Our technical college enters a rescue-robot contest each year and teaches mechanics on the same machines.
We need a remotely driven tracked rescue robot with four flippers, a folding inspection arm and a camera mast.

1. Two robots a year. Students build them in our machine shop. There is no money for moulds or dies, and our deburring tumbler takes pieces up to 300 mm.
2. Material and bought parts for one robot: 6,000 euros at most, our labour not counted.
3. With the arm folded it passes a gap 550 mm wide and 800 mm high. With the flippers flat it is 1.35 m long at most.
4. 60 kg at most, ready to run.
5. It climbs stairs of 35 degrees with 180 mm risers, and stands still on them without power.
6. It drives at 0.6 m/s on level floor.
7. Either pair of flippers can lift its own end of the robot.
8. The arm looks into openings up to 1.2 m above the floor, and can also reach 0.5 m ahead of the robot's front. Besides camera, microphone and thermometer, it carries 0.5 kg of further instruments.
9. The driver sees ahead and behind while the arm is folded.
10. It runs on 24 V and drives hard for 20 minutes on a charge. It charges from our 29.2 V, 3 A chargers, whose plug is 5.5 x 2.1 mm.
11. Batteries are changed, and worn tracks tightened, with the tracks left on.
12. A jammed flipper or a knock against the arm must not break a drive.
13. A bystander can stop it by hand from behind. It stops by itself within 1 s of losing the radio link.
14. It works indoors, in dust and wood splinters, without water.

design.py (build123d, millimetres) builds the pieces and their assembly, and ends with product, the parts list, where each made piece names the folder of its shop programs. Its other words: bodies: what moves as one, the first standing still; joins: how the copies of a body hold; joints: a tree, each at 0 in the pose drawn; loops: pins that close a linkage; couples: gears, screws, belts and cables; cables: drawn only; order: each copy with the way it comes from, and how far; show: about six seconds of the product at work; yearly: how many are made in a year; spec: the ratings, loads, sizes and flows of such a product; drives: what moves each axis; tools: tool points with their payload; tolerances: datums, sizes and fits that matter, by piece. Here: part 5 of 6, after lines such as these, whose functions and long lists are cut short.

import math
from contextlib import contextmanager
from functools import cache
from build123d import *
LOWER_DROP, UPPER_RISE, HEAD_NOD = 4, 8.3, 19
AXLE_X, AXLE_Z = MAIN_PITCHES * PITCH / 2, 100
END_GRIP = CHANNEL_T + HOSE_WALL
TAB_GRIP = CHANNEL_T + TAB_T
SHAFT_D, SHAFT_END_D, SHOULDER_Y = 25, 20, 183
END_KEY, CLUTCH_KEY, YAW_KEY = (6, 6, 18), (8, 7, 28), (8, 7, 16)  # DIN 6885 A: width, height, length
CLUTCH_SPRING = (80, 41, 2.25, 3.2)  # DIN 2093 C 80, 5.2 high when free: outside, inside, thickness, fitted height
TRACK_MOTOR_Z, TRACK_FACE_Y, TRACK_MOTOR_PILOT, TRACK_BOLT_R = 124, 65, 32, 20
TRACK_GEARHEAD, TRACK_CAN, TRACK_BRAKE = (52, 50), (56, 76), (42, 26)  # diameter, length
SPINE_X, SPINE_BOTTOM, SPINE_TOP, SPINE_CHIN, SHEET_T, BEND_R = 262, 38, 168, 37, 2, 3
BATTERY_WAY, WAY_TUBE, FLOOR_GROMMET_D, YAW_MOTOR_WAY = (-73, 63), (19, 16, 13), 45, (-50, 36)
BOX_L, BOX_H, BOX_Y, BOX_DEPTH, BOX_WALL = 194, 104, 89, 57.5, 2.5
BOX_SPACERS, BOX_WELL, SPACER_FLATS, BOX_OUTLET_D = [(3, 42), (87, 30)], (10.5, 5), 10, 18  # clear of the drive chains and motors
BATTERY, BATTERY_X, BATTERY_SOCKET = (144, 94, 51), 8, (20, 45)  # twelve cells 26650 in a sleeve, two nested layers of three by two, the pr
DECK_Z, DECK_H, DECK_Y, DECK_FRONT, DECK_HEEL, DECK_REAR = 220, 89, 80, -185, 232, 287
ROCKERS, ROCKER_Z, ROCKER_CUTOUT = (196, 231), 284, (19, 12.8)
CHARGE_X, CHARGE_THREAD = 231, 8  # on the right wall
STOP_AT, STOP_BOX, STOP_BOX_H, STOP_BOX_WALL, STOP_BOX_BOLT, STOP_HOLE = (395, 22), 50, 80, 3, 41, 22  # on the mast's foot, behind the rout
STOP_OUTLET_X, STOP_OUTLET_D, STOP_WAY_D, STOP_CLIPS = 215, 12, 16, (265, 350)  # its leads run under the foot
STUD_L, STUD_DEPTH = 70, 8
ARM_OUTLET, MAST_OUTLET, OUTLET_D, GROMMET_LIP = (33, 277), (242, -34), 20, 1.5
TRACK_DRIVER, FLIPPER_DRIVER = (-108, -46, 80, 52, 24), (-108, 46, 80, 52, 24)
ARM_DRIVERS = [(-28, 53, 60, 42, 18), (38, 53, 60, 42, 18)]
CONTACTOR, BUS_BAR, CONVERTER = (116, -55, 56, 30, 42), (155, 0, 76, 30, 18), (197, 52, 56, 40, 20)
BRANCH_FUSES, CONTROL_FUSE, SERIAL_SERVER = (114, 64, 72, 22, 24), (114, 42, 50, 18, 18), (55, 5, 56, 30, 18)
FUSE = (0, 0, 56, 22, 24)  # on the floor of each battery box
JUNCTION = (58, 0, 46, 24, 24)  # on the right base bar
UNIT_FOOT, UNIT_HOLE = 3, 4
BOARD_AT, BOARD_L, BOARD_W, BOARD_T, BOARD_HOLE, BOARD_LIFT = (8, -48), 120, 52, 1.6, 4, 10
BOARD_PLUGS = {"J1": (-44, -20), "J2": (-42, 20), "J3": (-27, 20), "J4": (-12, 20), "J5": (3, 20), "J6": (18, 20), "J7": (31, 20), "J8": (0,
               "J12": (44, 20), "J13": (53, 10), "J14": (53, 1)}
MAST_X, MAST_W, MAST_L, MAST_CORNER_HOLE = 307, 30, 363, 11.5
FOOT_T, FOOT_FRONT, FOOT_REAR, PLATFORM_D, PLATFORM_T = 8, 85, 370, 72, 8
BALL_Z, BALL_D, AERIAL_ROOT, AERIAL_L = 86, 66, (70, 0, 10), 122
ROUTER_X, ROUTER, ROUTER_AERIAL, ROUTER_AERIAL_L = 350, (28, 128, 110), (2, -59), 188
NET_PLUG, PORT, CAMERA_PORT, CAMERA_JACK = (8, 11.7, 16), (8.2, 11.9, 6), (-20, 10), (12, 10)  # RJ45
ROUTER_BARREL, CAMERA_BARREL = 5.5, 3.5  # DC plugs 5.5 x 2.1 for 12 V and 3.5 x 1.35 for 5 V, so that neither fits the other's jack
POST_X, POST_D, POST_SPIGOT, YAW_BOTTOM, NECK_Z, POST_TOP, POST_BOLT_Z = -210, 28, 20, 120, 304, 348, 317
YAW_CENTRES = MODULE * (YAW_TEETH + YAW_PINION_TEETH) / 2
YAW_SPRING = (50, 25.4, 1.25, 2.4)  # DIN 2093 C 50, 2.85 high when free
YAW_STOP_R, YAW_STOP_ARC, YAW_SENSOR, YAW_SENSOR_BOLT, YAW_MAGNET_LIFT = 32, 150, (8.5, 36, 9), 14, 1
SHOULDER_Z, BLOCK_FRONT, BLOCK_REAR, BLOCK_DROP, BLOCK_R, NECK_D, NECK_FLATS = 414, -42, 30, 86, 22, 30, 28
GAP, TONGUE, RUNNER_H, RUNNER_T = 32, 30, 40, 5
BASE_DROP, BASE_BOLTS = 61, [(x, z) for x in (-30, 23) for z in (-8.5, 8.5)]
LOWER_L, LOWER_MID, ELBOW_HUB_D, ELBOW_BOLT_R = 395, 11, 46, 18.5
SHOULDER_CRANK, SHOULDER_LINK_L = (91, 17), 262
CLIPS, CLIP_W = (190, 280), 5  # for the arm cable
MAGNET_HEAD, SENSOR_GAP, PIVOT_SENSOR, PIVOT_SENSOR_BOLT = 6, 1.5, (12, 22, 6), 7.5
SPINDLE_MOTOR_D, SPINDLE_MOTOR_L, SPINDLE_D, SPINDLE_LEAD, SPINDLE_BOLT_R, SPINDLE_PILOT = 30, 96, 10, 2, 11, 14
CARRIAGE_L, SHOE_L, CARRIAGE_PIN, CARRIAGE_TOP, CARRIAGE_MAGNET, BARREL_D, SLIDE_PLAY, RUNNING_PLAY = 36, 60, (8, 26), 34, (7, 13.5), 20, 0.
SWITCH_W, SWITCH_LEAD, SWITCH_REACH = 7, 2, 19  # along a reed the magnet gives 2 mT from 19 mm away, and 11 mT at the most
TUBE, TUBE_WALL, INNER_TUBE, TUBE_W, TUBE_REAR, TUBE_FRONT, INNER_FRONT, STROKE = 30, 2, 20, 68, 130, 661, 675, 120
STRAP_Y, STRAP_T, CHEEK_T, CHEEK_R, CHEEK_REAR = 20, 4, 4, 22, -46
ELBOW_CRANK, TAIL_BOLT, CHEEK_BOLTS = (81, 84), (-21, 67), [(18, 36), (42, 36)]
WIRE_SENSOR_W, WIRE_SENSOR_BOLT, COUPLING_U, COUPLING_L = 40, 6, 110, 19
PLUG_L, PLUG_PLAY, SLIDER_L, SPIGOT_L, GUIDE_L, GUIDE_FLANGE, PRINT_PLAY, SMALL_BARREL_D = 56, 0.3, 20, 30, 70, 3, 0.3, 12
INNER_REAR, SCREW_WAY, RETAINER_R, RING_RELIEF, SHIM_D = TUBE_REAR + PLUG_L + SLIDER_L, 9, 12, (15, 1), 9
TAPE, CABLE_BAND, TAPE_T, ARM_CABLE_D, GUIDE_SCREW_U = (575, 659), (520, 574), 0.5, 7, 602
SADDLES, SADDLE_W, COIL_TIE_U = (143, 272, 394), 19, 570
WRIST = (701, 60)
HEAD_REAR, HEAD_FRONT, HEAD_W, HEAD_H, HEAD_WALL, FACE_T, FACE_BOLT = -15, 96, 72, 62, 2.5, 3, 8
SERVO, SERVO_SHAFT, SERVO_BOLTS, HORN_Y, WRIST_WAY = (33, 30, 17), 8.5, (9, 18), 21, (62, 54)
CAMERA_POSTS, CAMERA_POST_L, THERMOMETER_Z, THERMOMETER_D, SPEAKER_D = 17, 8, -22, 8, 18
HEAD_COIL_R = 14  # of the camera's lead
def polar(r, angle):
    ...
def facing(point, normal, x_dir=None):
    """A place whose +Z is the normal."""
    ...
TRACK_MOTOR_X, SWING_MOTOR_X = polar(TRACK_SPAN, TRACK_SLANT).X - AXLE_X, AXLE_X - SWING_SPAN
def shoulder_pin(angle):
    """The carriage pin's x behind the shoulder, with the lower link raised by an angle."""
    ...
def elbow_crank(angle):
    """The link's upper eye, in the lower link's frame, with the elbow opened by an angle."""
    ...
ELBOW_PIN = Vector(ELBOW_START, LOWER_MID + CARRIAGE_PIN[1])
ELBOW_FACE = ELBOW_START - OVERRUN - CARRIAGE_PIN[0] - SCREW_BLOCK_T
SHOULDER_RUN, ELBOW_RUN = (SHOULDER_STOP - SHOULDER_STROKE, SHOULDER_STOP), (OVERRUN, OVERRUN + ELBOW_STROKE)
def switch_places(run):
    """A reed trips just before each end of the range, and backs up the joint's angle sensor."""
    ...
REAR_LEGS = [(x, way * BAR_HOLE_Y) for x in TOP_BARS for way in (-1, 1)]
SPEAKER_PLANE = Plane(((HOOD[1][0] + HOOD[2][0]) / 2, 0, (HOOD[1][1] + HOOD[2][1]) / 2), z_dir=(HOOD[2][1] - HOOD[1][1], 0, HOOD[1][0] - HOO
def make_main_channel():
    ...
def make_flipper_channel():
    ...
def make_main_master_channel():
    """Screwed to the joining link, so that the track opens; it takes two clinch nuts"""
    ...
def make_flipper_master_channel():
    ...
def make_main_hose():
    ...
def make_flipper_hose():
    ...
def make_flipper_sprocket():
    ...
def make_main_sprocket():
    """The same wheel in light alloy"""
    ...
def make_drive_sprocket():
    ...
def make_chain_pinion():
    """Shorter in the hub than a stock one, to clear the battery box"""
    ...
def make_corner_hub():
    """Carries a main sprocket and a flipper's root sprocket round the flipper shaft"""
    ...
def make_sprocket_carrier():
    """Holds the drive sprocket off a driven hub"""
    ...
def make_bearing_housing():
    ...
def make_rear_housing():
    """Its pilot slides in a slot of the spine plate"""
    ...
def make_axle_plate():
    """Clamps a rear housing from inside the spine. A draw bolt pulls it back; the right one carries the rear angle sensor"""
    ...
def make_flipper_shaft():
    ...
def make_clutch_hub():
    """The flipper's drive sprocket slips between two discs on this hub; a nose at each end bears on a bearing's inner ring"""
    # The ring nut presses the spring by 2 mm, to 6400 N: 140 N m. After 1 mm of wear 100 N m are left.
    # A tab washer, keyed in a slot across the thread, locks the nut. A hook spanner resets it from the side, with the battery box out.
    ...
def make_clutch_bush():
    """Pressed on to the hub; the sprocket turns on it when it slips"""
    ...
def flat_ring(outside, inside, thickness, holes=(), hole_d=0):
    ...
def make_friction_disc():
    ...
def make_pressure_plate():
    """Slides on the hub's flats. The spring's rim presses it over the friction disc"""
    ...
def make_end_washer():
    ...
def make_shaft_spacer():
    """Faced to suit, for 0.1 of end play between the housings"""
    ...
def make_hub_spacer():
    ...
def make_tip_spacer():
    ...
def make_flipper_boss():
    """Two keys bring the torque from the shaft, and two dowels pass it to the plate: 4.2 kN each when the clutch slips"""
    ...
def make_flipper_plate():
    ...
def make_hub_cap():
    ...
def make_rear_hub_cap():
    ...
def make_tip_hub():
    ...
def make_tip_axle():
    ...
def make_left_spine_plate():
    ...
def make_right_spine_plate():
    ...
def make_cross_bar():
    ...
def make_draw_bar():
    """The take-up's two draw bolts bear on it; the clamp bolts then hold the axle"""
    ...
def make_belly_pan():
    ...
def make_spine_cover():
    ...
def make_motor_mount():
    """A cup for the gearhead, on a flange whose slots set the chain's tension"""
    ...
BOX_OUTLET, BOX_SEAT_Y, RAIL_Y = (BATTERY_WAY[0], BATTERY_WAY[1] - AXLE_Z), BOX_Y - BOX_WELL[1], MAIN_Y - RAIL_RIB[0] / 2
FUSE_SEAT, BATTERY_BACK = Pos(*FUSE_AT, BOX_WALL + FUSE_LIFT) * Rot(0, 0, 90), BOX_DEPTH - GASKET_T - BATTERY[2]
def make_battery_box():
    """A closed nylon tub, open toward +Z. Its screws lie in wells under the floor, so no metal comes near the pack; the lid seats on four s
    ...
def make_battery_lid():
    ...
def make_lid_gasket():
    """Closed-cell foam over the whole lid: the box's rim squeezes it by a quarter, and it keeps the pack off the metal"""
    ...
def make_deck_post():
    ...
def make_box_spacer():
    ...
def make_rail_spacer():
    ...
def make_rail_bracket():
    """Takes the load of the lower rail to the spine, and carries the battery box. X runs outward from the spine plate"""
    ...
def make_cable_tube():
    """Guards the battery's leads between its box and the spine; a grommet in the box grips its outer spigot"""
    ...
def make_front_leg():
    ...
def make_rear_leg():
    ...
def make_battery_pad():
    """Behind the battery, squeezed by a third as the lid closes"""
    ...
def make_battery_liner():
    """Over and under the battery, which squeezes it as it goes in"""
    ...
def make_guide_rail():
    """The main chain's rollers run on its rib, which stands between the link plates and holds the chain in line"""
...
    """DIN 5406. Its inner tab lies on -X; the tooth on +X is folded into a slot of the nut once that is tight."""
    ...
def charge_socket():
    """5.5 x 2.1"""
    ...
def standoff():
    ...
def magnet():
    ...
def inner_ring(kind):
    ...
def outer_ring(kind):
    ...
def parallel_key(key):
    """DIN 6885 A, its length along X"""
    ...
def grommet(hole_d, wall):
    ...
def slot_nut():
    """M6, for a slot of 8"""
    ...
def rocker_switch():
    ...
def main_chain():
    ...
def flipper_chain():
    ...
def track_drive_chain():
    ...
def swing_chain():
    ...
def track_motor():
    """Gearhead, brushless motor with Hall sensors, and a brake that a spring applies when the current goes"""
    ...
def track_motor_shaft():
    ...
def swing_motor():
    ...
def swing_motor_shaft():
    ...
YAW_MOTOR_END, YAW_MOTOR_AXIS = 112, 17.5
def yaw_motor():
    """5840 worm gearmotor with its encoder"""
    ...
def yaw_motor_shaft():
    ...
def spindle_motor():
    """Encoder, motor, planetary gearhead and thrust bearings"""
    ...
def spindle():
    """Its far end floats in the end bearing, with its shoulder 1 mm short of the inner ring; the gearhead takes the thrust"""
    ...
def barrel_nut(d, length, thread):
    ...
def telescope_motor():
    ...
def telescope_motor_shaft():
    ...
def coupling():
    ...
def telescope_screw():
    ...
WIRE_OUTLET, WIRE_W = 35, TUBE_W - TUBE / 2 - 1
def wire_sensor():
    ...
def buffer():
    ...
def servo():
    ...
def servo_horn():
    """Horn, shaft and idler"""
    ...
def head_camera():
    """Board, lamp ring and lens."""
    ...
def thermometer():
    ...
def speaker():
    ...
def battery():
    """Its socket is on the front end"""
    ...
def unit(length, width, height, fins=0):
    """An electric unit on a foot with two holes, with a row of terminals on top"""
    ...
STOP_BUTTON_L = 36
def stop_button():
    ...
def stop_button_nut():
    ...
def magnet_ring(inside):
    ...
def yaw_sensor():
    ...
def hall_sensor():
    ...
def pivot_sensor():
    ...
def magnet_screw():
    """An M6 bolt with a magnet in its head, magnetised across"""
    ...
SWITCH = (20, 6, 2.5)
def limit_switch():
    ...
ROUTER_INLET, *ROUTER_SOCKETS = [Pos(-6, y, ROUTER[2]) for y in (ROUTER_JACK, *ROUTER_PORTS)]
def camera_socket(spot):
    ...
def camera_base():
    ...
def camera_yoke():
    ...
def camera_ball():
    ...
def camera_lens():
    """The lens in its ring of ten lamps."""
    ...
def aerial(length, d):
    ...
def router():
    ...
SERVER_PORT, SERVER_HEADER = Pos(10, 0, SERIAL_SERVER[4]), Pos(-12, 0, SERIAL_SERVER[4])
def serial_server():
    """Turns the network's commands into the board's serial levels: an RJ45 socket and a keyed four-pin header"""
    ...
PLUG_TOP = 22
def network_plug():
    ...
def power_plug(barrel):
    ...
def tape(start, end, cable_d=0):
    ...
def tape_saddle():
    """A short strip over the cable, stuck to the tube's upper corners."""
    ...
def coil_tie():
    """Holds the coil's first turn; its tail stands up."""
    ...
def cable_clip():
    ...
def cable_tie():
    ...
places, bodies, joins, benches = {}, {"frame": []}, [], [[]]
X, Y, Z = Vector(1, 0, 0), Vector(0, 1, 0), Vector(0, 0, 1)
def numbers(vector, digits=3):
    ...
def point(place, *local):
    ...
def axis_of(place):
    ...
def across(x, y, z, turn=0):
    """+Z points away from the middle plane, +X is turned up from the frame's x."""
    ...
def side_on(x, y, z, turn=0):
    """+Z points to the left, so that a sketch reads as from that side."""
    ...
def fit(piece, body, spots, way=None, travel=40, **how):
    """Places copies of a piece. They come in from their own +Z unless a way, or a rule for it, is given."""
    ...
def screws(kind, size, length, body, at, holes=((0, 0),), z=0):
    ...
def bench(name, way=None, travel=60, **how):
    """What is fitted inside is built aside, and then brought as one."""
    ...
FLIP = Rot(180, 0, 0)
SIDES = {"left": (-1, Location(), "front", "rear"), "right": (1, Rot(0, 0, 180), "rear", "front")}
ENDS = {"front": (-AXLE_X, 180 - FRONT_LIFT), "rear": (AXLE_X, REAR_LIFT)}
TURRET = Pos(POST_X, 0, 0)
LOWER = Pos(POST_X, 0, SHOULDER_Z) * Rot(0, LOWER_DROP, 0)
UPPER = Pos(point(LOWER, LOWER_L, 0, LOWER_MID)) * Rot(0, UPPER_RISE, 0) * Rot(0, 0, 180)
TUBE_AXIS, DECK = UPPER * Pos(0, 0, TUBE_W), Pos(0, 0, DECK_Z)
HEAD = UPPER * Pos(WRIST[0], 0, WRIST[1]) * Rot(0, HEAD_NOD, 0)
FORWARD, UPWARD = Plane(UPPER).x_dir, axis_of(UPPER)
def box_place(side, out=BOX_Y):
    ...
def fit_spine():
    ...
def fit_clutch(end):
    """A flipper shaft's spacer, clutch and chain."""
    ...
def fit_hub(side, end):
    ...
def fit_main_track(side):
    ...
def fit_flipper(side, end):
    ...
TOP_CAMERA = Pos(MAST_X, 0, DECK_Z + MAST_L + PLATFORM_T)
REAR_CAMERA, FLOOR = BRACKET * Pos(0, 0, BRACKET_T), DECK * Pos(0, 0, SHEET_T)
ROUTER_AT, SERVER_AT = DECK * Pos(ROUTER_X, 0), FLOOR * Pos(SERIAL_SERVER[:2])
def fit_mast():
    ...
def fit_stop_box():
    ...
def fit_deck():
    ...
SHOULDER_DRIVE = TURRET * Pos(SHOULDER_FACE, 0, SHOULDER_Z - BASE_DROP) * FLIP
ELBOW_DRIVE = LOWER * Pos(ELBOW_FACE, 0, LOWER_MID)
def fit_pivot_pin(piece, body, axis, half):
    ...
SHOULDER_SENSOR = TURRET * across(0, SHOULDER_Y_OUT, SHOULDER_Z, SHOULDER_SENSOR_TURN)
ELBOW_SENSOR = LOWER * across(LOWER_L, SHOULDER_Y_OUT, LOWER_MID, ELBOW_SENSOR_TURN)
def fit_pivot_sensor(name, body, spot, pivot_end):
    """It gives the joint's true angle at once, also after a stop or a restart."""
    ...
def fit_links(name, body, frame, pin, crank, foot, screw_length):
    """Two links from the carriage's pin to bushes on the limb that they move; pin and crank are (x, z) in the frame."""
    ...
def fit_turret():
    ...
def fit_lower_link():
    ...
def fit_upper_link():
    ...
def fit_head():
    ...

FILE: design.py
def fit_arm():
    with bench("turret", Z, 55):
        fit_turret()
    bolt = TURRET * side_on(0, -NECK_FLATS / 2, POST_BOLT_Z)
    screws("Cap", 6, 40, "turret", bolt)
    fit("Nut M6", "turret", bolt * FLIP * Pos(0, 0, NECK_FLATS), travel=12)
    shoulder, elbow = LOWER * side_on(0, 0, 0), UPPER * side_on(0, 0, 0)
    with bench("lower link", axis_of(LOWER), 70):
        fit_lower_link()
    fit_pivot_pin("Shoulder pin", "lower link", shoulder, SHOULDER_Y_OUT)
    pin = Vector(shoulder_pin(0), -BASE_DROP - CARRIAGE_PIN[1])
    fit_links("shoulder", "lower link", TURRET * Pos(0, 0, SHOULDER_Z), pin, Vector(*SHOULDER_CRANK).rotate(Axis.Z, -LOWER_DROP), SHOULDER_Y_OUT, 10)
    fit("Elbow spacer", "upper link", [at * Pos(0, 0, TONGUE / 2) for at in (elbow, elbow * FLIP)], travel=12)
    with bench("upper link", UPWARD, 60):
        fit_upper_link()
    fit_pivot_pin("Elbow pin", "upper link", elbow, ELBOW_Y_OUT)
    fit("Elbow bush", "upper link", [UPPER * across(ELBOW_CRANK[0], y * (STRAP_Y + STRAP_T), ELBOW_CRANK[1]) for y in (-1, 1)], travel=10)
    fit_links("elbow", "upper link", LOWER, ELBOW_PIN, elbow_crank(0), STRAP_Y + STRAP_T, 22)
    fit_pivot_sensor("shoulder", "turret", SHOULDER_SENSOR, SHOULDER_Y_OUT)
    fit_pivot_sensor("elbow", "lower link", ELBOW_SENSOR, ELBOW_Y_OUT)
    fit_head()


fit_spine()
for end in ENDS:
    fit_clutch(end)
for side in SIDES:
    for end in ENDS:
        fit_hub(side, end)
    fit_main_track(side)
    for end in ENDS:
        fit_flipper(side, end)
fit_deck()
fit_mast()
fit_stop_box()
fit_arm()


# ---------------------------------------------------------------- electrics
#
# Rail            Source                                              Carries
# 26 V battery    two 12.8 V 12 Ah packs in series, each with its     contactor and control fuse, on single cores of 6 mm2
#                 protection board and a 40 A fuse in its own box
# 26 V drives     contactor 80 A, bus bar, 40 A                       track driver and branch fuses, 6 mm2
#                 20 A branch fuse                                    flipper driver, 2.5 mm2
#                 two 15 A branch fuses                               an arm driver each, 1.5 mm2
# 26 V control    5 A fuse, main rocker, 0.75 mm2                     converter; board, and from it drive rocker > stop button > contactor coil and brakes > the board's switches
# 29.2 V, 3 A     charge socket, through the control fuse             the packs, with the main rocker off
# 12 V, 3 A       converter                                           router at its DC jack, head servo, head camera with its lamps and speaker
# 5 V, 4 A        converter                                           mast cameras
# 5 V, 1 A        the board's regulator, ahead of the contactor       controller, sensors, serial server
#
# Load                                    Peak       Driver or input             Cable
# Track motors, 13 A rated                2 x 25 A   track driver, 2 x 25 A      three cores of 2.5 mm2 each, and a lead for the Hall sensors
# Track brakes                            2 x 0.2 A  board, J13 and J14          twin lead, 0.25 mm2
# Flipper motors                          2 x 9 A    flipper driver, 2 x 12 A    2 x 1 mm2 each
# Flipper and yaw angle sensors                      board, J6, J7 and J12       3 x 0.14 mm2 each
# Yaw motor and encoder                   2 A        first arm driver, 2 x 10 A  6 x 0.25 mm2
# Shoulder motor and encoder              8 A        first arm driver            3 x 0.75 and 5 x 0.14 mm2: conduit, junction box
# Elbow motor and encoder                 8 A        second arm driver           the same: conduit, junction box, the arm cable's root
# Telescope motor                         1.5 A      second arm driver           2 x 0.25 mm2: conduit, junction box, arm cable
# Shoulder and elbow angle sensors                   board, J8                   3 x 0.14 mm2 each: conduit, junction box, arm cable
# Four limits, each on its own input                 board, J8                   conduit, junction box, arm cable
# Wire sensor, servo, thermometer                    board, J8                   conduit, junction box, arm cable
# Head camera: video and sound                       router, fourth port         two twisted pairs: conduit, junction box, arm cable
# Mast cameras                            2 x 1.2 A  router, second and third    network leads; a 5 V lead each, 2 x 0.5 mm2, up the mast to its plug
# Commands                                           router, first port          network lead to the serial server
# Serial server                           0.2 A      board, J9                   4 x 0.25 mm2: 5 V, ground and both ways of the 3.3 V serial line
# Stop button                             0.6 A      board, J11                  2 x 0.75 mm2, under the mast's foot; a broken lead stops the robot
# The controller holds the sum of the drives' currents to 40 A, and each arm joint to its peak torque at every angle. Every arm joint has an absolute sensor, so none is homed.
# The stop button, or half a second without commands, drops the contactor and applies the track brakes. The worms and lead screws hold without current.

cables = []
BLACK, RED, GREY, PALE = "black rubber", "red rubber", "grey rubber", "#dfe2dc rubber"
CORE_D = {6: 5, 2.5: 3.6, 1.5: 3, 0.75: 2}  # over the silicone, by mm2
ARM_MOTOR_LEAD, ARM_ROOT_D, CONDUIT_D = 5.5, 8, 13


def held(route):
    """A name in a route says which body holds the points after it."""
    body, points = "frame", []
    for item in route:
        if isinstance(item, str):
            body = item
        else:
            points.append((body, Vector(item)))
    return points


def lay(d, finish, through):
    cables.append({"d": d, "finish": finish, "through": [[body, numbers(at, 1), numbers(way.normalized())] for body, at, way in through]})


def loom(d, finish, *route):
    """Straight runs, with each corner rounded to a little over three diameters."""
    corners = held(route)
    ways = [(b - a).normalized() for (_, a), (_, b) in zip(corners, corners[1:])]
    through = [(*corners[0], ways[0])]
    for (body, corner), before, after in zip(corners[1:], ways, ways[1:]):
        lead = 3.1 * d * math.tan(math.radians(before.get_angle(after)) / 2)
        through += [(body, corner - before * lead, before), (body, corner + after * lead, after)]
    lay(d, finish, through + [(*corners[-1], ways[-1])])


def hanging(d, finish, *route):
    """A free curve through the points."""
    points = held(route)
    ways = [(b - a).normalized() for (_, a), (_, b) in zip(points, points[1:])]
    lay(d, finish, [(*here, before + after) for here, before, after in zip(points, ways[:1] + ways, ways + ways[-1:])])


def terminal(size, number):
    return point(FLOOR, size[0] + 6 * number, size[1], size[4])


def plug(reference):
    return point(DECK * Pos(BOARD_AT), *BOARD_PLUGS[reference], BOARD_LIFT + BOARD_T + 7)


def down_to(end, z):
    return (end.X, end.Y, z), end


def hop(d, finish, start, end, z):
    loom(d, finish, *reversed(down_to(start, z)), *down_to(end, z))


def wire_side(side):
    """Battery, track motor and flipper motor of one side; the other is the same, turned end for end. All rise between the track motors."""
    left, box, heavy = side == "left", box_place(side), CORE_D[6]
    turned = lambda *points: [point(SIDES[side][1], *p) for p in points]
    boxed = lambda *points: [point(box, *p) for p in points]
    # Two leads lie side by side in the cable tube: the pack's pole that goes to the deck, and the one that goes to the other pack
    inside, (upper, lower) = 26.5, [Vector(BOX_OUTLET) + polar(way * 2.6, 112) for way in (1, -1)]
    # They part at the pack's plug and the fuse holder's terminal, and draw out through the grommet when the box comes off
    socket, holder = Vector(BATTERY_X - BATTERY[0] / 2 - 7, BATTERY_SOCKET[0], BATTERY_BACK + BATTERY_SOCKET[1]), point(FUSE_SEAT, 0, 0, FUSE[4])
    loom(heavy, RED, *boxed(socket + (3, 0), (holder.X - 4, socket.Y, socket.Z), (holder.X - 4, socket.Y, holder.Z)))
    fused = lambda lane: boxed(holder + (0, -7), holder + (0, -7, 17), (lane.X, lane.Y, holder.Z + 17), (lane.X, lane.Y, inside - BOX_Y))
    plain = lambda lane: boxed(socket + (3, -8), (socket.X + 3, lane.Y, socket.Z), (lane.X, lane.Y, socket.Z - 20), (lane.X, lane.Y, inside - BOX_Y))
    rising = turned((-6, -inside, 93), (-6, -inside, 110), (-5.5, -11, 148), (-5.5, -11, 292))
    crossing = turned((0, -inside, 90), (0, -inside, 125))
    to_deck, to_pack = (fused(upper), plain(lower)) if left else (plain(lower), fused(upper))
    if not left:
        rising[0], crossing[0] = turned((-6, -inside, 87.5), (0, -inside, 95.5))
    loom(heavy, RED if left else BLACK, *to_deck, *rising, *down_to(terminal(CONTACTOR, -0.5) if left else terminal(BUS_BAR, -4.3), 292))
    way_out = Vector(TRACK_MOTOR_X, TRACK_MOTOR_Z) + polar(TRACK_CAN[0] / 2, 45)
    first = 0 if left else 3
    leads = [(CORE_D[2.5], BLACK, -11 + 4 * k, terminal(TRACK_DRIVER, 4.6 - 0.7 * (first + k)), 258 + 4 * (first + k)) for k in range(3)]
    leads += [(4, GREY, 1.5, terminal(TRACK_DRIVER, 0.2 if left else -0.6), 283 if left else 287), (3, GREY, 10.5, plug("J13" if left else "J14"), 250 if left else 254)]
    for d, finish, y, end, z in leads:
        loom(d, finish, *turned((way_out.X, y, way_out.Y), (-12, y, way_out.Y - 12 - way_out.X), (-12, y, z)), *down_to(end, z))
    z = 274 if left else 267
    loom(6.5, BLACK, *turned((7, -6, 94), (7, -6, z)), *down_to(terminal(FLIPPER_DRIVER, 2 if left else 4), z))
    return to_pack + crossing


def wire_sensors():
    loom(3, GREY, (-236, -31.5, 89), (-236, -31.5, 53.5), (-1, -31.5, 53.5), (-1, -31.5, 135), (-1, -16.5, 158), (-1, -16.5, 249), *down_to(plug("J6"), 249))
    loom(3, GREY, (AXLE_X - 11, 17, 143), (82, 17, 143), (64, 17, 157), (1, 16.5, 157), (1, 16.5, 259), *down_to(plug("J7"), 259))
    x = POST_X + YAW_SENSOR_X
    loom(3, GREY, (x, 0, SPINE_TOP + YAW_SENSOR[2]), (x, 0, 203), (-16.3, 5, 203), (-16.3, 5, 263), *down_to(plug("J12"), 263))

def wire_power():
    loom(CORE_D[6], RED, *wire_side("left"), *reversed(wire_side("right")))
    loom(4, BLACK, (POST_X + YAW_CENTRES + YAW_MOTOR_END, -2, 177.5), (-16.5, -2, 177.5), (-16.5, -2, 254), *down_to(terminal(ARM_DRIVERS[0], 3), 254))
    hop(CORE_D[6], RED, terminal(CONTACTOR, 2.5), terminal(BUS_BAR, 4.3), 280)
    hop(CORE_D[6], RED, terminal(CONTACTOR, 0.7), terminal(CONTROL_FUSE, -2), 286)
    hop(CORE_D[6], RED, terminal(BUS_BAR, 2.1), terminal(BRANCH_FUSES, 3.5), 263)
    feeds = [(TRACK_DRIVER, 6, terminal(BUS_BAR, 3.2), 297, -3.3), (FLIPPER_DRIVER, 2.5, terminal(BRANCH_FUSES, -3.5), 293, -2.4),
             (ARM_DRIVERS[0], 1.5, terminal(BRANCH_FUSES, -1.5), 270, -1.7), (ARM_DRIVERS[1], 1.5, terminal(BRANCH_FUSES, 0.5), 257, -1.1)]
    for k, (driver, area, plus, z, minus) in enumerate(feeds):
        hop(CORE_D[area], RED, plus, terminal(driver, -3.2), z)
        hop(CORE_D[area], BLACK, terminal(BUS_BAR, minus), terminal(driver, -2.3), z - CORE_D[area])
        hop(2.5, GREY, plug(f"J{k + 2}"), terminal(driver, -1.4), 255 + 3 * k)


MOUTH = Vector(TRAY_FRONT + 14, *ARM_OUTLET)


def wire_deck():
    (main_in, main_out), (drive_in, drive_out) = [[Vector(x + dx, 17 - DECK_Y, ROCKER_Z) for dx in (-3.5, 3.5)] for x in ROCKERS]
    low = DECK_Z - FOOT_T - 4
    to_stop = lambda y: [(STOP_OUTLET_X, y, low), (STOP_OUTLET_X + 14, y, low), (STOP_CLIPS[0] - 14, STOP_AT[1] + y, low),
                         *down_to(Vector(STOP_AT[0], STOP_AT[1] + y, DECK_Z + STOP_BOX_H - STOP_BUTTON_L), low)]
    loom(2, RED, main_in, main_in + Y * 20, *down_to(terminal(CONTROL_FUSE, 1), ROCKER_Z))
    socket = point(DECK * CHARGE_SOCKET, 0, 0, -13)
    loom(2, RED, socket - X * 1.5, socket - (1.5, 15, 0), *down_to(terminal(CONTROL_FUSE, 2), ROCKER_Z))
    loom(2, BLACK, socket + X * 1.5, socket + (1.5, -55, 0), *down_to(terminal(BUS_BAR, 1), ROCKER_Z))
    loom(2, RED, main_out, main_out + Y * 40, *down_to(terminal(CONVERTER, -2.5), 262))
    loom(2, RED, main_out, main_out + Y * 10, *down_to(plug("J1") - X * 2, 270))
    loom(2, RED, drive_in, drive_in + Y * 20, *down_to(plug("J11") - X * 4, 280))
    loom(2, RED, drive_out, drive_out + Y * 14, (STOP_OUTLET_X, 1.2, ROCKER_Z), *to_stop(1.2))
    loom(2, RED, *reversed(down_to(plug("J11") + X * 4, 273)), (STOP_OUTLET_X, -1.2, 273), *to_stop(-1.2))
    hop(3, GREY, terminal(CONTACTOR, -2.5), plug("J10"), 276)
    hop(2, BLACK, terminal(CONVERTER, -1.5), terminal(BUS_BAR, 0.5), 254)
    hop(2, BLACK, terminal(BUS_BAR, -0.5), plug("J1") + X * 2, 248)
    # The minus pole is bonded to the chassis at a leg's stud, by a core as heavy as the packs' leads
    hop(CORE_D[6], BLACK, terminal(BUS_BAR, 0) - Y * 3, Vector(*REAR_LEGS[2], SPINE_TOP - STUD_DEPTH + STUD_L), 258)
    for d, start in ((ARM_MOTOR_LEAD, terminal(ARM_DRIVERS[0], 1)), (ARM_MOTOR_LEAD, terminal(ARM_DRIVERS[1], 1)), (3, terminal(ARM_DRIVERS[1], 3)), (4.5, plug("J8"))):
        loom(d, BLACK, *reversed(down_to(start, MOUTH.Z)), MOUTH)
    loom(3, RED, *reversed(down_to(terminal(CONVERTER, 0.5), 258)), (120, MOUTH.Y, MOUTH.Z), MOUTH)
    junction = Vector(POST_X + JUNCTION[0] - JUNCTION[2] / 2 + 2 * UNIT_HOLE, MOUTH.Y, MOUTH.Z + 6 * CONDUIT_D)
    bow = (junction.Z - MOUTH.Z) / 2
    lay(CONDUIT_D, BLACK, [("frame", MOUTH, -X), ("frame", MOUTH - X * 50, -X), ("frame", MOUTH - X * (50 + bow) + Z * bow, Z), ("turret", junction - X * 52, X), ("turret", junction, X)])


def wire_mast():
    outlet, port = Vector(*MAST_OUTLET, DECK_Z + DECK_H), lambda socket: [point(ROUTER_AT * socket, 0, 0, PLUG_TOP + z) for z in (10, 0)]
    hop(3, GREY, plug("J9"), point(SERVER_AT * SERVER_HEADER, 0, 0, 7), 260)
    # The router's 12 V, the commands for the serial server, and the head camera's video and sound
    for socket, inside, shift, loop in (
        (ROUTER_INLET, down_to(terminal(CONVERTER, 2.5), 271)[::-1], (-3, 0),
         [(249, -25, 360), (271, -22, 377), (301, -31, 392), (317, -50, 423), (323, -58, 458), (308, -60, 474), (293, -58, 458), (295, -56, 424), (314, -44, 402), (336, -38, 380)]),
        (ROUTER_SOCKETS[0], down_to(point(SERVER_AT * SERVER_PORT, 0, 0, PLUG_TOP), 277)[::-1], (3, 0),
         [(254, -22, 352), (274, -21, 369), (306, -27, 386), (319, -43, 420), (306, -50, 446), (290, -47, 433), (300, -40, 412), (328, -27, 398), (341, -20, 378)]),
        (ROUTER_SOCKETS[3], [MOUTH], (0, 5), [(250, -16, 346), (270, 10, 358), (296, 30, 372), (322, 38, 384), (339, 37, 378)]),
    ):
        through = outlet + shift
        loom(4, PALE, *inside, (through.X, through.Y, Vector(inside[-1]).Z), through)
        hanging(4, PALE, through, through + Z * 16, *loop, *port(socket))
    top, rear = [point(base * camera_socket(CAMERA_PORT), 0, 0, PLUG_TOP) for base in (TOP_CAMERA, REAR_CAMERA)]
    hanging(4, PALE, top, top + X * 8, (408, -10, 601), (410, 14, 596), (382, 26, 580), (352, 34, 564), (338, 46, 552), (334, 56, 525), (332, 54, 440), (342, 8, 390), *port(ROUTER_SOCKETS[1]))
    hanging(4, PALE, rear, rear + Z * 5, (341, 27, 563), (328, 38, 556), (326, 46, 525), (327, 48, 440), (342, 22, 388), *port(ROUTER_SOCKETS[2]))
    # Each camera has a twin 5 V lead of its own, up the mast's right-hand slot, under the ties, to the plug in its jack
    top, rear = [point(base * camera_socket(CAMERA_JACK), 0, 0, PLUG_TOP) for base in (TOP_CAMERA, REAR_CAMERA)]
    slot, clear = MAST_W / 2 - 4, MAST_W / 2 + 14
    for way, finish, rise, out, last in (
        (-1, RED, 14, 573, [(328, clear, 573), (342, 12, 567), (358, 18, 585), (376, 36, top.Z), (top.X + 12, 36, top.Z), (top.X + 12, top.Y, top.Z), top]),
        (1, BLACK, 11, 577, [(328, clear + 4, 577), (rear.X, clear + 4, 587), (rear.X, rear.Y, 587), rear]),
    ):
        lead, x, z = outlet + (5 * way, 5), MAST_X + 1.5 * way, outlet.Z + rise
        loom(2.5, finish, *reversed(down_to(terminal(CONVERTER, 1.5 + 0.3 * way), 264)), (lead.X, lead.Y, 264), (lead.X, lead.Y, z), (DECK_REAR - 10, MAST_W, z), (x, MAST_W, z), (x, slot, z),
             (x, slot, out), (x, last[0][1], out), *last)


def wire_screw_drive(body, frame, run, end):
    """Each limit switch has a twin lead of its own."""
    far, (near, away) = math.copysign(SHOULDER_Y_OUT + SWITCH[2] / 2, Plane(frame).y_dir.Y), [x - SWITCH[0] / 2 for x in switch_places(run)]
    on_runner = lambda *spots: [point(frame, x, far, w) for x, w in spots]
    hanging(1.6, GREY, body, *on_runner((near, SWITCH_W), (near - 5, SWITCH_W)), end)
    hanging(1.6, GREY, body, *on_runner((away, SWITCH_W), (away - 8, SWITCH_W), (away - 24, 1.5), (away - 40, 1.5), (near + 16, 1.5), (near, 1.5)), end)


def wire_arm():
    y, z, junction_x = SHOULDER_Y_OUT + 4, SHOULDER_Z - BASE_DROP, POST_X + JUNCTION[0]
    lower, upper, head = [lambda *points, frame=frame: [point(frame, *p) for p in points] for frame in (LOWER, UPPER, HEAD)]
    low = z - SPINDLE_MOTOR_D / 2 - 3.2 * ARM_MOTOR_LEAD
    loom(ARM_MOTOR_LEAD, BLACK, "turret", (junction_x - 8, 0, z - SPINDLE_MOTOR_D / 2), (junction_x - 8, 0, low), (junction_x - 8, y + 10, low), (junction_x - 8, y + 10, z - JUNCTION[3] / 2))
    wire_screw_drive("turret", SHOULDER_DRIVE, SHOULDER_RUN, (junction_x + 15, y + 1, z - 6))
    top = TUBE_W + TUBE / 2 + ARM_CABLE_D / 2 + 0.1
    # The arm cable unwinds round the shoulder, loops behind the elbow, and is coiled round the tube for the telescope's stroke
    rings = [(turns, radius := 29 + 4.5 * turns, polar(radius, 360 * turns)) for turns in [k / 8 for k in range(2, 25)]]
    coil = [(CABLE_BAND[1] + 4 + 11.5 * turns + 0.58 * rim.Y, -0.85 * rim.Y, top + ARM_CABLE_D + 1.5 * (1 - turns) - radius + rim.X) for turns, radius, rim in rings]
    hanging(ARM_ROOT_D, BLACK, "turret", (junction_x - 4, y + 1, z + JUNCTION[3] / 2), (junction_x - 18, y, z + 29), (POST_X + 4, y, SHOULDER_Z - 25),
            "lower link", *lower((-18, y, -16), (-23, y, 7), (0, y, 24), (36, y, 14), (68, y, 0), (90, y, -2.5)))
    hanging(ARM_CABLE_D, BLACK, "lower link", *lower((90, y, -2.5), (105, y, 0), (124, y, CLIP_W), (140, y, CLIP_W), (280, y, CLIP_W), (296, y, CLIP_W), (326, 30, -9), (356, 35, -19), (405, 38, -20)),
            "upper link", *upper((-42, -38, 10), (-54, -37, 55), (-46, -33, 86), (-22, -16, 99), (14, -3, 104), (61, 0, 108), (97, 0, 104), (122, 0, 92), (SADDLES[0] - 2, 0, top), (SADDLES[0] + 12, 0, top),
                                 (CABLE_BAND[0] - 20, 0, top), (CABLE_BAND[1] - 25, 0, top), (CABLE_BAND[1] - 6, 0, top), (591, -17, 85), *coil),
            "inner tube", *upper((638, -19, 85), (666, -21, 69), (WRIST[0] - SERVO_SHAFT, -11, WRIST[1] + 2)))
    low = LOWER_MID - SPINDLE_MOTOR_D / 2 - 3.2 * ARM_MOTOR_LEAD
    loom(ARM_MOTOR_LEAD, BLACK, "lower link", *lower((81, 0, LOWER_MID - SPINDLE_MOTOR_D / 2), (81, 0, low), (56, y, low), (56, y, 4)))
    wire_screw_drive("lower link", ELBOW_DRIVE, ELBOW_RUN, *lower((ELBOW_FACE - 12, y, 2)))
    # The pivots' sensors: the shoulder's lead goes to the junction box, the elbow's joins the arm cable
    side = lambda spot, pivot_end: [point(spot, x, -PIVOT_SENSOR[1] / 2 - out, sensor_lift(pivot_end) - PIVOT_SENSOR[2] / 2) for x, out in ((0, 0), (2, 5), (12, 8))]
    hanging(2.5, GREY, "turret", *side(SHOULDER_SENSOR, SHOULDER_Y_OUT), (junction_x - 28, 40, z + 27), (junction_x - 12, 36, z + 22), (junction_x - 10, 35, z + JUNCTION[3] / 2))
    hanging(2.5, GREY, "lower link", *side(ELBOW_SENSOR, ELBOW_Y_OUT), *lower((368, 42, -13), (356, 37, -18)))
    loom(3, BLACK, "upper link", *upper((GEARBOX_U - 48, 0, GEARBOX_W), (20, 0, GEARBOX_W), (20, -2, 102)))
    # The wire sensor's lead passes under the motor plate and rises between the straps, inside the sweep of the elbow links
    u, under = GEARBOX_U + 5, 24
    loom(2.5, GREY, "upper link", *upper((u, -10, WIRE_SENSOR_W), (u, -18, WIRE_SENSOR_W), (u, -18, under), (66, -12, under), (30, -6, 56), (30, -3, 104)))
    # The draw wire rises from the sensor's middle to the servo, clear of the tie and the tape round the tube
    hanging(0.6, "steel", "upper link", *upper((GEARBOX_U + WIRE_OUTLET, 0, WIRE_SENSOR_W)), "inner tube", *upper((WRIST[0] - SERVO_SHAFT, 0, WIRE_W)))
    camera = HEAD_FRONT - CAMERA_POST_L - BOARD_T
    # The head camera's 12 V and network pairs lie in one open turn, which pays out as the head tilts down
    start = point(Rot(0, -HEAD_NOD, 0), SERVO[0] - SERVO_SHAFT, -6, -2)
    turn = HEAD * facing(start, X, Z) * Pos(-HEAD_COIL_R, 0) * Helix(camera - start.X, camera - start.X, HEAD_COIL_R, lefthand=True)
    lay(4, BLACK, [("head" if k else "inner tube", turn @ (k / 8), turn % (k / 8)) for k in range(9)])
    hanging(1.6, "#3a8fe0 rubber", "inner tube", *upper((620, -6, 91), (643, 14, 87), (666, 20, 77), (684, 19, 75)), "head", *head((0, 19, 15), (24, 18, 15), (55, 12, 10), (camera, 8, 8)))
    hanging(1.5, GREY, "head", *head((camera, 0, -10), (camera - 6, 0, -11), (camera - 10, 0, -16), (camera - 5, 0, THERMOMETER_Z), (HEAD_FRONT - 1.5, 0, THERMOMETER_Z)))
    for y, finish in ((-3, RED), (3, BLACK)):
        hanging(1.2, finish, "head", *head((camera, y, 10), (50, y, 18), (25, y, 33)), point(HEAD * Pos(0, y) * Location(SPEAKER_PLANE), 0, 0, -4))


wire_power()
wire_sensors()
wire_deck()
wire_mast()
wire_arm()


if __name__ == "__main__":
    assembly = Compound(children=[
        *[at * make_right_spine_plate() for at in places["Right spine plate"]],  # Right spine plate
        *[at * make_rear_housing() for at in places["Rear housing"]],  # Rear housing
        *[at * make_axle_plate() for at in places["Axle plate"]],  # Axle plate
        *[at * make_chain_pinion() for at in places["Chain pinion"]],  # Chain pinion
        *[at * make_cross_bar() for at in places["Cross bar"]],  # Cross bar
        *[at * make_draw_bar() for at in places["Draw bar"]],  # Draw bar
        *[at * make_yaw_plate() for at in places["Yaw plate"]],  # Yaw plate
        *[at * make_yaw_pinion() for at in places["Yaw pinion"]],  # Yaw pinion
        *[at * make_post() for at in places["Post"]],  # Post
        *[at * make_post_spacer() for at in places["Post spacer"]],  # Post spacer
        *[at * make_yaw_gear() for at in places["Yaw gear"]],  # Yaw gear
        *[at * make_yaw_hub() for at in places["Yaw hub"]],  # Yaw hub
        *[at * make_yaw_disc() for at in places["Yaw disc"]],  # Yaw disc
        *[at * make_yaw_pressure_plate() for at in places["Yaw pressure plate"]],  # Yaw pressure plate
        *[at * make_yaw_block() for at in places["Yaw block"]],  # Yaw block
        *[at * make_post_washer() for at in places["Post washer"]],  # Post washer
        *[at * make_left_spine_plate() for at in places["Left spine plate"]],  # Left spine plate
        *[at * make_motor_mount() for at in places["Motor mount"]],  # Motor mount
        *[at * make_bearing_housing() for at in places["Bearing housing"]],  # Bearing housing
        *[at * make_flipper_shaft() for at in places["Flipper shaft"]],  # Flipper shaft
        *[at * make_shaft_spacer() for at in places["Shaft spacer"]],  # Shaft spacer
        *[at * make_clutch_hub() for at in places["Clutch hub"]],  # Clutch hub
        *[at * make_clutch_bush() for at in places["Clutch bush"]],  # Clutch bush
        *[at * make_friction_disc() for at in places["Friction disc"]],  # Friction disc
        *[at * make_drive_sprocket() for at in places["Drive sprocket"]],  # Drive sprocket
        *[at * make_pressure_plate() for at in places["Pressure plate"]],  # Pressure plate
        *[at * make_corner_hub() for at in places["Corner hub"]],  # Corner hub
        *[at * make_hub_spacer() for at in places["Hub spacer"]],  # Hub spacer
        *[at * make_flipper_sprocket() for at in places["Flipper sprocket"]],  # Flipper sprocket
        *[at * make_main_sprocket() for at in places["Main sprocket"]],  # Main sprocket
        *[at * make_sprocket_carrier() for at in places["Sprocket carrier"]],  # Sprocket carrier
        *[at * make_box_spacer() for at in places["Box spacer"]],  # Box spacer
        *[at * make_rail_spacer() for at in places["Rail spacer"]],  # Rail spacer
        *[at * make_rail_bracket() for at in places["Rail bracket"]],  # Rail bracket
        *[at * make_cable_tube() for at in places["Cable tube"]],  # Cable tube
        *[at * make_battery_box() for at in places["Battery box"]],  # Battery box
        *[at * make_guide_rail() for at in places["Guide rail"]],  # Guide rail
        *[at * make_battery_lid() for at in places["Battery lid"]],  # Battery lid
        *[at * make_lid_gasket() for at in places["Lid gasket"]],  # Lid gasket
        *[at * make_battery_liner() for at in places["Battery liner"]],  # Battery liner
        *[at * make_battery_pad() for at in places["Battery pad"]],  # Battery pad
        *[at * make_main_channel() for at in places["Main channel"]],  # Main channel
        *[at * make_main_master_channel() for at in places["Main master channel"]],  # Main master channel
        *[at * make_main_hose() for at in places["Main hose"]],  # Main hose
        *[at * make_flipper_boss() for at in places["Flipper boss"]],  # Flipper boss
        *[at * make_flipper_plate() for at in places["Flipper plate"]],  # Flipper plate
        *[at * make_tip_axle() for at in places["Tip axle"]],  # Tip axle
        *[at * make_hub_cap() for at in places["Hub cap"]],  # Hub cap
        *[at * make_tip_hub() for at in places["Tip hub"]],  # Tip hub
        *[at * make_tip_spacer() for at in places["Tip spacer"]],  # Tip spacer
        *[at * make_end_washer() for at in places["End washer"]],  # End washer
        *[at * make_flipper_channel() for at in places["Flipper channel"]],  # Flipper channel
        *[at * make_flipper_master_channel() for at in places["Flipper master channel"]],  # Flipper master channel
        *[at * make_flipper_hose() for at in places["Flipper hose"]],  # Flipper hose
        *[at * make_rear_hub_cap() for at in places["Rear hub cap"]],  # Rear hub cap
        *[at * make_belly_pan() for at in places["Belly pan"]],  # Belly pan
        *[at * make_spine_cover() for at in places["Spine cover"]],  # Spine cover
        *[at * make_front_leg() for at in places["Front leg"]],  # Front leg
        *[at * make_rear_leg() for at in places["Rear leg"]],  # Rear leg
        *[at * make_mast_foot() for at in places["Mast foot"]],  # Mast foot
        *[at * make_mast() for at in places["Mast"]],  # Mast
        *[at * make_camera_bracket() for at in places["Camera bracket"]],  # Camera bracket
        *[at * make_camera_platform() for at in places["Camera platform"]],  # Camera platform
        *[at * make_deck_tray() for at in places["Deck tray"]],  # Deck tray
        *[at * make_heat_sink() for at in places["Heat sink"]],  # Heat sink
        *[at * make_deck_post() for at in places["Deck post"]],  # Deck post
        *[at * make_controller_board() for at in places["Controller board"]],  # Controller board
        *[at * make_deck_cover() for at in places["Deck cover"]],  # Deck cover
        *[at * make_deck_hatch() for at in places["Deck hatch"]],  # Deck hatch
        *[at * make_stop_box() for at in places["Stop box"]],  # Stop box
        *[at * make_shoulder_block() for at in places["Shoulder block"]],  # Shoulder block
        *[at * make_shoulder_sleeve() for at in places["Shoulder sleeve"]],  # Shoulder sleeve
        *[at * make_pivot_spacer() for at in places["Pivot spacer"]],  # Pivot spacer
        *[at * make_motor_block() for at in places["Motor block"]],  # Motor block
        *[at * make_carriage() for at in places["Carriage"]],  # Carriage
        *[at * make_keeper() for at in places["Keeper"]],  # Keeper
        *[at * make_end_block() for at in places["End block"]],  # End block
        *[at * make_base_bar() for at in places["Base bar"]],  # Base bar
        *[at * make_right_base_bar() for at in places["Right base bar"]],  # Right base bar
        *[at * make_shoulder_shim() for at in places["Shoulder shim"]],  # Shoulder shim
        *[at * make_elbow_hub() for at in places["Elbow hub"]],  # Elbow hub
        *[at * make_lower_link_plate() for at in places["Lower link plate"]],  # Lower link plate
        *[at * make_shoulder_pin() for at in places["Shoulder pin"]],  # Shoulder pin
        *[at * make_carriage_pin() for at in places["Carriage pin"]],  # Carriage pin
        *[at * make_shoulder_bush() for at in places["Shoulder bush"]],  # Shoulder bush
        *[at * make_shoulder_link() for at in places["Shoulder link"]],  # Shoulder link
        *[at * make_elbow_spacer() for at in places["Elbow spacer"]],  # Elbow spacer
        *[at * make_outer_tube() for at in places["Outer tube"]],  # Outer tube
        *[at * make_tube_plug() for at in places["Tube plug"]],  # Tube plug
        *[at * make_inner_tube() for at in places["Inner tube"]],  # Inner tube
        *[at * make_slider() for at in places["Slider"]],  # Slider
        *[at * make_front_guide() for at in places["Front guide"]],  # Front guide
        *[at * make_wrist() for at in places["Wrist"]],  # Wrist
        *[at * make_motor_plate() for at in places["Motor plate"]],  # Motor plate
        *[at * make_tail_block() for at in places["Tail block"]],  # Tail block
        *[at * make_packer() for at in places["Packer"]],  # Packer
        *[at * make_left_cheek() for at in places["Left cheek"]],  # Left cheek
        *[at * make_strap() for at in places["Strap"]],  # Strap
        *[at * make_right_cheek() for at in places["Right cheek"]],  # Right cheek
        *[at * make_tail_plate() for at in places["Tail plate"]],  # Tail plate
        *[at * make_elbow_pin() for at in places["Elbow pin"]],  # Elbow pin
        *[at * make_elbow_bush() for at in places["Elbow bush"]],  # Elbow bush
        *[at * make_elbow_link() for at in places["Elbow link"]],  # Elbow link
        *[at * make_shoulder_sensor_arm() for at in places["Shoulder sensor arm"]],  # Shoulder sensor arm
        *[at * make_elbow_sensor_arm() for at in places["Elbow sensor arm"]],  # Elbow sensor arm
        *[at * make_head_box() for at in places["Head box"]],  # Head box
        *[at * make_head_face() for at in places["Head face"]],  # Head face
        *[at * swing_motor() for at in places["Flipper motor"]],  # Flipper motor
        *[at * swing_motor_shaft() for at in places["Flipper motor shaft"]],  # Flipper motor shaft
        *[at * hall_sensor() for at in places["Flipper angle sensor"]],  # Flipper angle sensor
        *[at * yaw_motor() for at in places["Yaw motor"]],  # Yaw motor
        *[at * yaw_motor_shaft() for at in places["Yaw motor shaft"]],  # Yaw motor shaft
        *[at * parallel_key(YAW_KEY) for at in places["Yaw key"]],  # Yaw key
        *[at * disc_spring(*YAW_SPRING) for at in places["Yaw spring"]],  # Yaw spring
        *[at * magnet_ring(POST_D + 0.1) for at in places["Yaw magnet"]],  # Yaw magnet
        *[at * yaw_sensor() for at in places["Yaw angle sensor"]],  # Yaw angle sensor
        *[at * track_motor() for at in places["Track motor"]],  # Track motor
        *[at * track_motor_shaft() for at in places["Track motor shaft"]],  # Track motor shaft
        *[at * magnet_ring(SHAFT_D) for at in places["Magnet ring"]],  # Magnet ring
        *[at * parallel_key(CLUTCH_KEY) for at in places["Clutch key"]],  # Clutch key
        *[at * disc_spring(*CLUTCH_SPRING) for at in places["Disc springs"]],  # Disc springs
        *[at * tab_washer() for at in places["Tab washer"]],  # Tab washer
        *[at * ring_nut() for at in places["Ring nut"]],  # Ring nut
        *[at * swing_chain() for at in places["Flipper drive chain"]],  # Flipper drive chain
        *[at * track_drive_chain() for at in places["Track drive chain"]],  # Track drive chain
        *[at * grommet(STOP_OUTLET_D, SHEET_T) for at in places["Box grommet"]],  # Box grommet
        *[at * grommet(BOX_OUTLET_D, BOX_WALL) for at in places["Tube grommet"]],  # Tube grommet
        *[at * insert(3) for at in places["Insert M3"]],  # Insert M3
        *[at * insert(4) for at in places["Insert M4"]],  # Insert M4
        *[at * battery() for at in places["Battery"]],  # Battery
        *[at * main_chain() for at in places["Main chain"]],  # Main chain
        *[at * rivet(TAB_GRIP) for at in places["Tab rivet"]],  # Tab rivet
        *[at * blind_rivet(END_GRIP) for at in places["End rivet"]],  # End rivet
        *[at * parallel_key(END_KEY) for at in places["End key"]],  # End key
        *[at * dowel() for at in places["Dowel"]],  # Dowel
        *[at * flipper_chain() for at in places["Flipper chain"]],  # Flipper chain
        *[at * grommet(FLOOR_GROMMET_D, SHEET_T) for at in places["Floor grommet"]],  # Floor grommet
        *[at * stud() for at in places["Deck stud"]],  # Deck stud
        *[at * nut(5) for at in places["Nut M5"]],  # Nut M5
        *[at * slot_nut() for at in places["Slot nut"]],  # Slot nut
        *[at * camera_base() for at in places["Camera base"]],  # Camera base
        *[at * camera_yoke() for at in places["Camera yoke"]],  # Camera yoke
        *[at * camera_ball() for at in places["Camera ball"]],  # Camera ball
        *[at * camera_lens() for at in places["Camera lens"]],  # Camera lens
        *[at * aerial(AERIAL_L, 9) for at in places["Camera aerial"]],  # Camera aerial
        *[at * router() for at in places["Router"]],  # Router
        *[at * aerial(ROUTER_AERIAL_L, 11) for at in places["Router aerial"]],  # Router aerial
        *[at * network_plug() for at in places["Network plug"]],  # Network plug
        *[at * power_plug(ROUTER_BARREL) for at in places["Power plug"]],  # Power plug
        *[at * power_plug(CAMERA_BARREL) for at in places["Camera power plug"]],  # Camera power plug
        *[at * cable_tie() for at in places["Cable tie"]],  # Cable tie
        *[at * standoff() for at in places["Board standoff"]],  # Board standoff
        *[at * clinch_nut(3) for at in places["Clinch nut M3"]],  # Clinch nut M3
        *[at * grommet(OUTLET_D, SHEET_T) for at in places["Outlet grommet"]],  # Outlet grommet
        *[at * unit(*TRACK_DRIVER[2:], fins=9) for at in places["Track driver"]],  # Track driver
        *[at * unit(*FLIPPER_DRIVER[2:], fins=9) for at in places["Flipper driver"]],  # Flipper driver
        *[at * unit(*ARM_DRIVERS[0][2:], fins=6) for at in places["Arm driver"]],  # Arm driver
        *[at * unit(*CONTACTOR[2:]) for at in places["Contactor"]],  # Contactor
        *[at * unit(*FUSE[2:]) for at in places["Fuse holder"]],  # Fuse holder
        *[at * unit(*BRANCH_FUSES[2:]) for at in places["Branch fuses"]],  # Branch fuses
        *[at * unit(*CONTROL_FUSE[2:]) for at in places["Control fuse holder"]],  # Control fuse holder
        *[at * unit(*BUS_BAR[2:]) for at in places["Bus bar"]],  # Bus bar
        *[at * unit(*CONVERTER[2:], fins=6) for at in places["Converter"]],  # Converter
        *[at * serial_server() for at in places["Serial server"]],  # Serial server
        *[at * rocker_switch() for at in places["Rocker switch"]],  # Rocker switch
        *[at * charge_socket() for at in places["Charge socket"]],  # Charge socket

        *[at * nut(CHARGE_THREAD) for at in places["Socket nut"]],  # Socket nut
        *[at * stop_button() for at in places["Stop button"]],  # Stop button
        *[at * stop_button_nut() for at in places["Stop button nut"]],  # Stop button nut
        *[at * spindle_motor() for at in places["Spindle motor"]],  # Spindle motor
        *[at * spindle() for at in places["Spindle"]],  # Spindle
        *[at * barrel_nut(BARREL_D, GAP - 1, SPINDLE_D) for at in places["Spindle nut"]],  # Spindle nut
        *[at * magnet() for at in places["Magnet"]],  # Magnet
        *[at * limit_switch() for at in places["Limit switch"]],  # Limit switch
        *[at * pivot_sensor() for at in places["Pivot angle sensor"]],  # Pivot angle sensor
        *[at * magnet_screw() for at in places["Magnet screw"]],  # Magnet screw
        *[at * unit(*JUNCTION[2:]) for at in places["Junction box"]],  # Junction box
        *[at * nut(6) for at in places["Nut M6"]],  # Nut M6
        *[at * cable_clip() for at in places["Cable clip"]],  # Cable clip
        *[at * washer(5) for at in places["Washer M5"]],  # Washer M5
        *[at * washer(6) for at in places["Washer M6"]],  # Washer M6
        *[at * e_clip() for at in places["E-clip"]],  # E-clip
        *[at * clinch_nut(4) for at in places["Clinch nut M4"]],  # Clinch nut M4
        *[at * telescope_screw() for at in places["Telescope screw"]],  # Telescope screw
        *[at * washer(3) for at in places["Washer M3"]],  # Washer M3
        *[at * barrel_nut(SMALL_BARREL_D, INNER_TUBE - 0.4, 8) for at in places["Telescope nut"]],  # Telescope nut
        *[at * coupling() for at in places["Coupling"]],  # Coupling
        *[at * flat_ring(SHIM_D, 6.1, TUBE_REAR - COUPLING_U - COUPLING_L) for at in places["Coupling shim"]],  # Coupling shim
        *[at * telescope_motor() for at in places["Telescope motor"]],  # Telescope motor
        *[at * telescope_motor_shaft() for at in places["Telescope motor shaft"]],  # Telescope motor shaft
        *[at * wire_sensor() for at in places["Wire sensor"]],  # Wire sensor
        *[at * buffer() for at in places["Buffer"]],  # Buffer
        *[at * tape(*TAPE) for at in places["Tube tape"]],  # Tube tape
        *[at * tape(*CABLE_BAND, ARM_CABLE_D) for at in places["Cable tape"]],  # Cable tape
        *[at * tape_saddle() for at in places["Tape saddle"]],  # Tape saddle
        *[at * coil_tie() for at in places["Coil tie"]],  # Coil tie
        *[at * servo() for at in places["Head servo"]],  # Head servo
        *[at * servo_horn() for at in places["Head servo horn"]],  # Head servo horn
        *[at * speaker() for at in places["Speaker"]],  # Speaker
        *[at * head_camera() for at in places["Head camera"]],  # Head camera
        *[at * tapping_screw(9.5) for at in places["Tapping screw"]],  # Tapping screw
        *[at * tapping_screw(16) for at in places["Long tapping screw"]],  # Long tapping screw
        *[at * thermometer() for at in places["Thermometer"]],  # Thermometer
        *[at * inner_ring("626") for at in places["Bearing 626 inner"]],  # Bearing 626 inner
        *[at * outer_ring("626") for at in places["Bearing 626 outer"]],  # Bearing 626 outer
        *[at * inner_ring("688") for at in places["Bearing 688 inner"]],  # Bearing 688 inner
        *[at * outer_ring("688") for at in places["Bearing 688 outer"]],  # Bearing 688 outer
        *[at * inner_ring("6001") for at in places["Bearing 6001 inner"]],  # Bearing 6001 inner
        *[at * outer_ring("6001") for at in places["Bearing 6001 outer"]],  # Bearing 6001 outer
        *[at * inner_ring("6005") for at in places["Bearing 6005 inner"]],  # Bearing 6005 inner
        *[at * outer_ring("6005") for at in places["Bearing 6005 outer"]],  # Bearing 6005 outer
        *[at * inner_ring("6805") for at in places["Bearing 6805 inner"]],  # Bearing 6805 inner
        *[at * outer_ring("6805") for at in places["Bearing 6805 outer"]],  # Bearing 6805 outer
        *[at * inner_ring("6902") for at in places["Bearing 6902 inner"]],  # Bearing 6902 inner
        *[at * outer_ring("6902") for at in places["Bearing 6902 outer"]],  # Bearing 6902 outer
        *[at * button_screw(3, 6) for at in places["Button screw M3x6"]],  # Button screw M3x6
        *[at * button_screw(3, 10) for at in places["Button screw M3x10"]],  # Button screw M3x10
        *[at * button_screw(3, 12) for at in places["Button screw M3x12"]],  # Button screw M3x12
        *[at * button_screw(4, 6) for at in places["Button screw M4x6"]],  # Button screw M4x6
        *[at * button_screw(4, 8) for at in places["Button screw M4x8"]],  # Button screw M4x8
        *[at * button_screw(4, 10) for at in places["Button screw M4x10"]],  # Button screw M4x10
        *[at * button_screw(4, 12) for at in places["Button screw M4x12"]],  # Button screw M4x12
        *[at * button_screw(4, 16) for at in places["Button screw M4x16"]],  # Button screw M4x16
        *[at * button_screw(4, 20) for at in places["Button screw M4x20"]],  # Button screw M4x20
        *[at * button_screw(5, 10) for at in places["Button screw M5x10"]],  # Button screw M5x10
        *[at * button_screw(5, 12) for at in places["Button screw M5x12"]],  # Button screw M5x12
        *[at * button_screw(5, 16) for at in places["Button screw M5x16"]],  # Button screw M5x16
        *[at * button_screw(5, 22) for at in places["Button screw M5x22"]],  # Button screw M5x22
        *[at * button_screw(6, 12) for at in places["Button screw M6x12"]],  # Button screw M6x12
        *[at * cap_screw(3, 6) for at in places["Cap screw M3x6"]],  # Cap screw M3x6
        *[at * cap_screw(3, 8) for at in places["Cap screw M3x8"]],  # Cap screw M3x8
        *[at * cap_screw(3, 16) for at in places["Cap screw M3x16"]],  # Cap screw M3x16
        *[at * cap_screw(4, 8) for at in places["Cap screw M4x8"]],  # Cap screw M4x8
        *[at * cap_screw(4, 10) for at in places["Cap screw M4x10"]],  # Cap screw M4x10
        *[at * cap_screw(4, 16) for at in places["Cap screw M4x16"]],  # Cap screw M4x16
        *[at * cap_screw(4, 20) for at in places["Cap screw M4x20"]],  # Cap screw M4x20
        *[at * cap_screw(4, 25) for at in places["Cap screw M4x25"]],  # Cap screw M4x25
        *[at * cap_screw(5, 12) for at in places["Cap screw M5x12"]],  # Cap screw M5x12
        *[at * cap_screw(5, 16) for at in places["Cap screw M5x16"]],  # Cap screw M5x16
        *[at * cap_screw(5, 30) for at in places["Cap screw M5x30"]],  # Cap screw M5x30
        *[at * cap_screw(5, 35) for at in places["Cap screw M5x35"]],  # Cap screw M5x35
        *[at * cap_screw(6, 12) for at in places["Cap screw M6x12"]],  # Cap screw M6x12
        *[at * cap_screw(6, 40) for at in places["Cap screw M6x40"]],  # Cap screw M6x40
        *[at * cap_screw(8, 20) for at in places["Cap screw M8x20"]],  # Cap screw M8x20
        *[at * hex_screw(6, 20) for at in places["Hex screw M6x20"]],  # Hex screw M6x20
        *[at * hex_screw(6, 25) for at in places["Hex screw M6x25"]],  # Hex screw M6x25
        *[at * flat_screw(3, 10) for at in places["Flat screw M3x10"]],  # Flat screw M3x10
        *[at * flat_screw(3, 16) for at in places["Flat screw M3x16"]],  # Flat screw M3x16
        *[at * flat_screw(4, 12) for at in places["Flat screw M4x12"]],  # Flat screw M4x12
        *[at * flat_screw(4, 16) for at in places["Flat screw M4x16"]],  # Flat screw M4x16
        *[at * flat_screw(5, 16) for at in places["Flat screw M5x16"]],  # Flat screw M5x16
        *[at * flat_screw(5, 20) for at in places["Flat screw M5x20"]],  # Flat screw M5x20
        *[at * flat_screw(6, 16) for at in places["Flat screw M6x16"]],  # Flat screw M6x16
        *[at * flat_screw(6, 25) for at in places["Flat screw M6x25"]],  # Flat screw M6x25
        *[at * flat_screw(6, 30) for at in places["Flat screw M6x30"]],  # Flat screw M6x30
        *[at * flat_screw(8, 20) for at in places["Flat screw M8x20"]],  # Flat screw M8x20
        *[at * set_screw(3, 5) for at in places["Set screw M3x5"]],  # Set screw M3x5
        *[at * set_screw(4, 5) for at in places["Set screw M4x5"]],  # Set screw M4x5
        *[at * set_screw(4, 6) for at in places["Set screw M4x6"]],  # Set screw M4x6
        *[at * set_screw(4, 8) for at in places["Set screw M4x8"]],  # Set screw M4x8
        *[at * set_screw(5, 16) for at in places["Set screw M5x16"]],  # Set screw M5x16
    ])


# ---------------------------------------------------------------- the product

ALLOY, HARD_ALLOY, SHEET, PROFILE, STEEL, C45 = "aluminium 6061-T6", "aluminium 7075-T6", "aluminium 5052-H32", "aluminium 6063-T6", "mild steel S235", "steel C45"
BRIGHT, WHITE, BLACKENED, BROWNED = "aluminium", "white paint", "blackened steel", "#54433e paint"
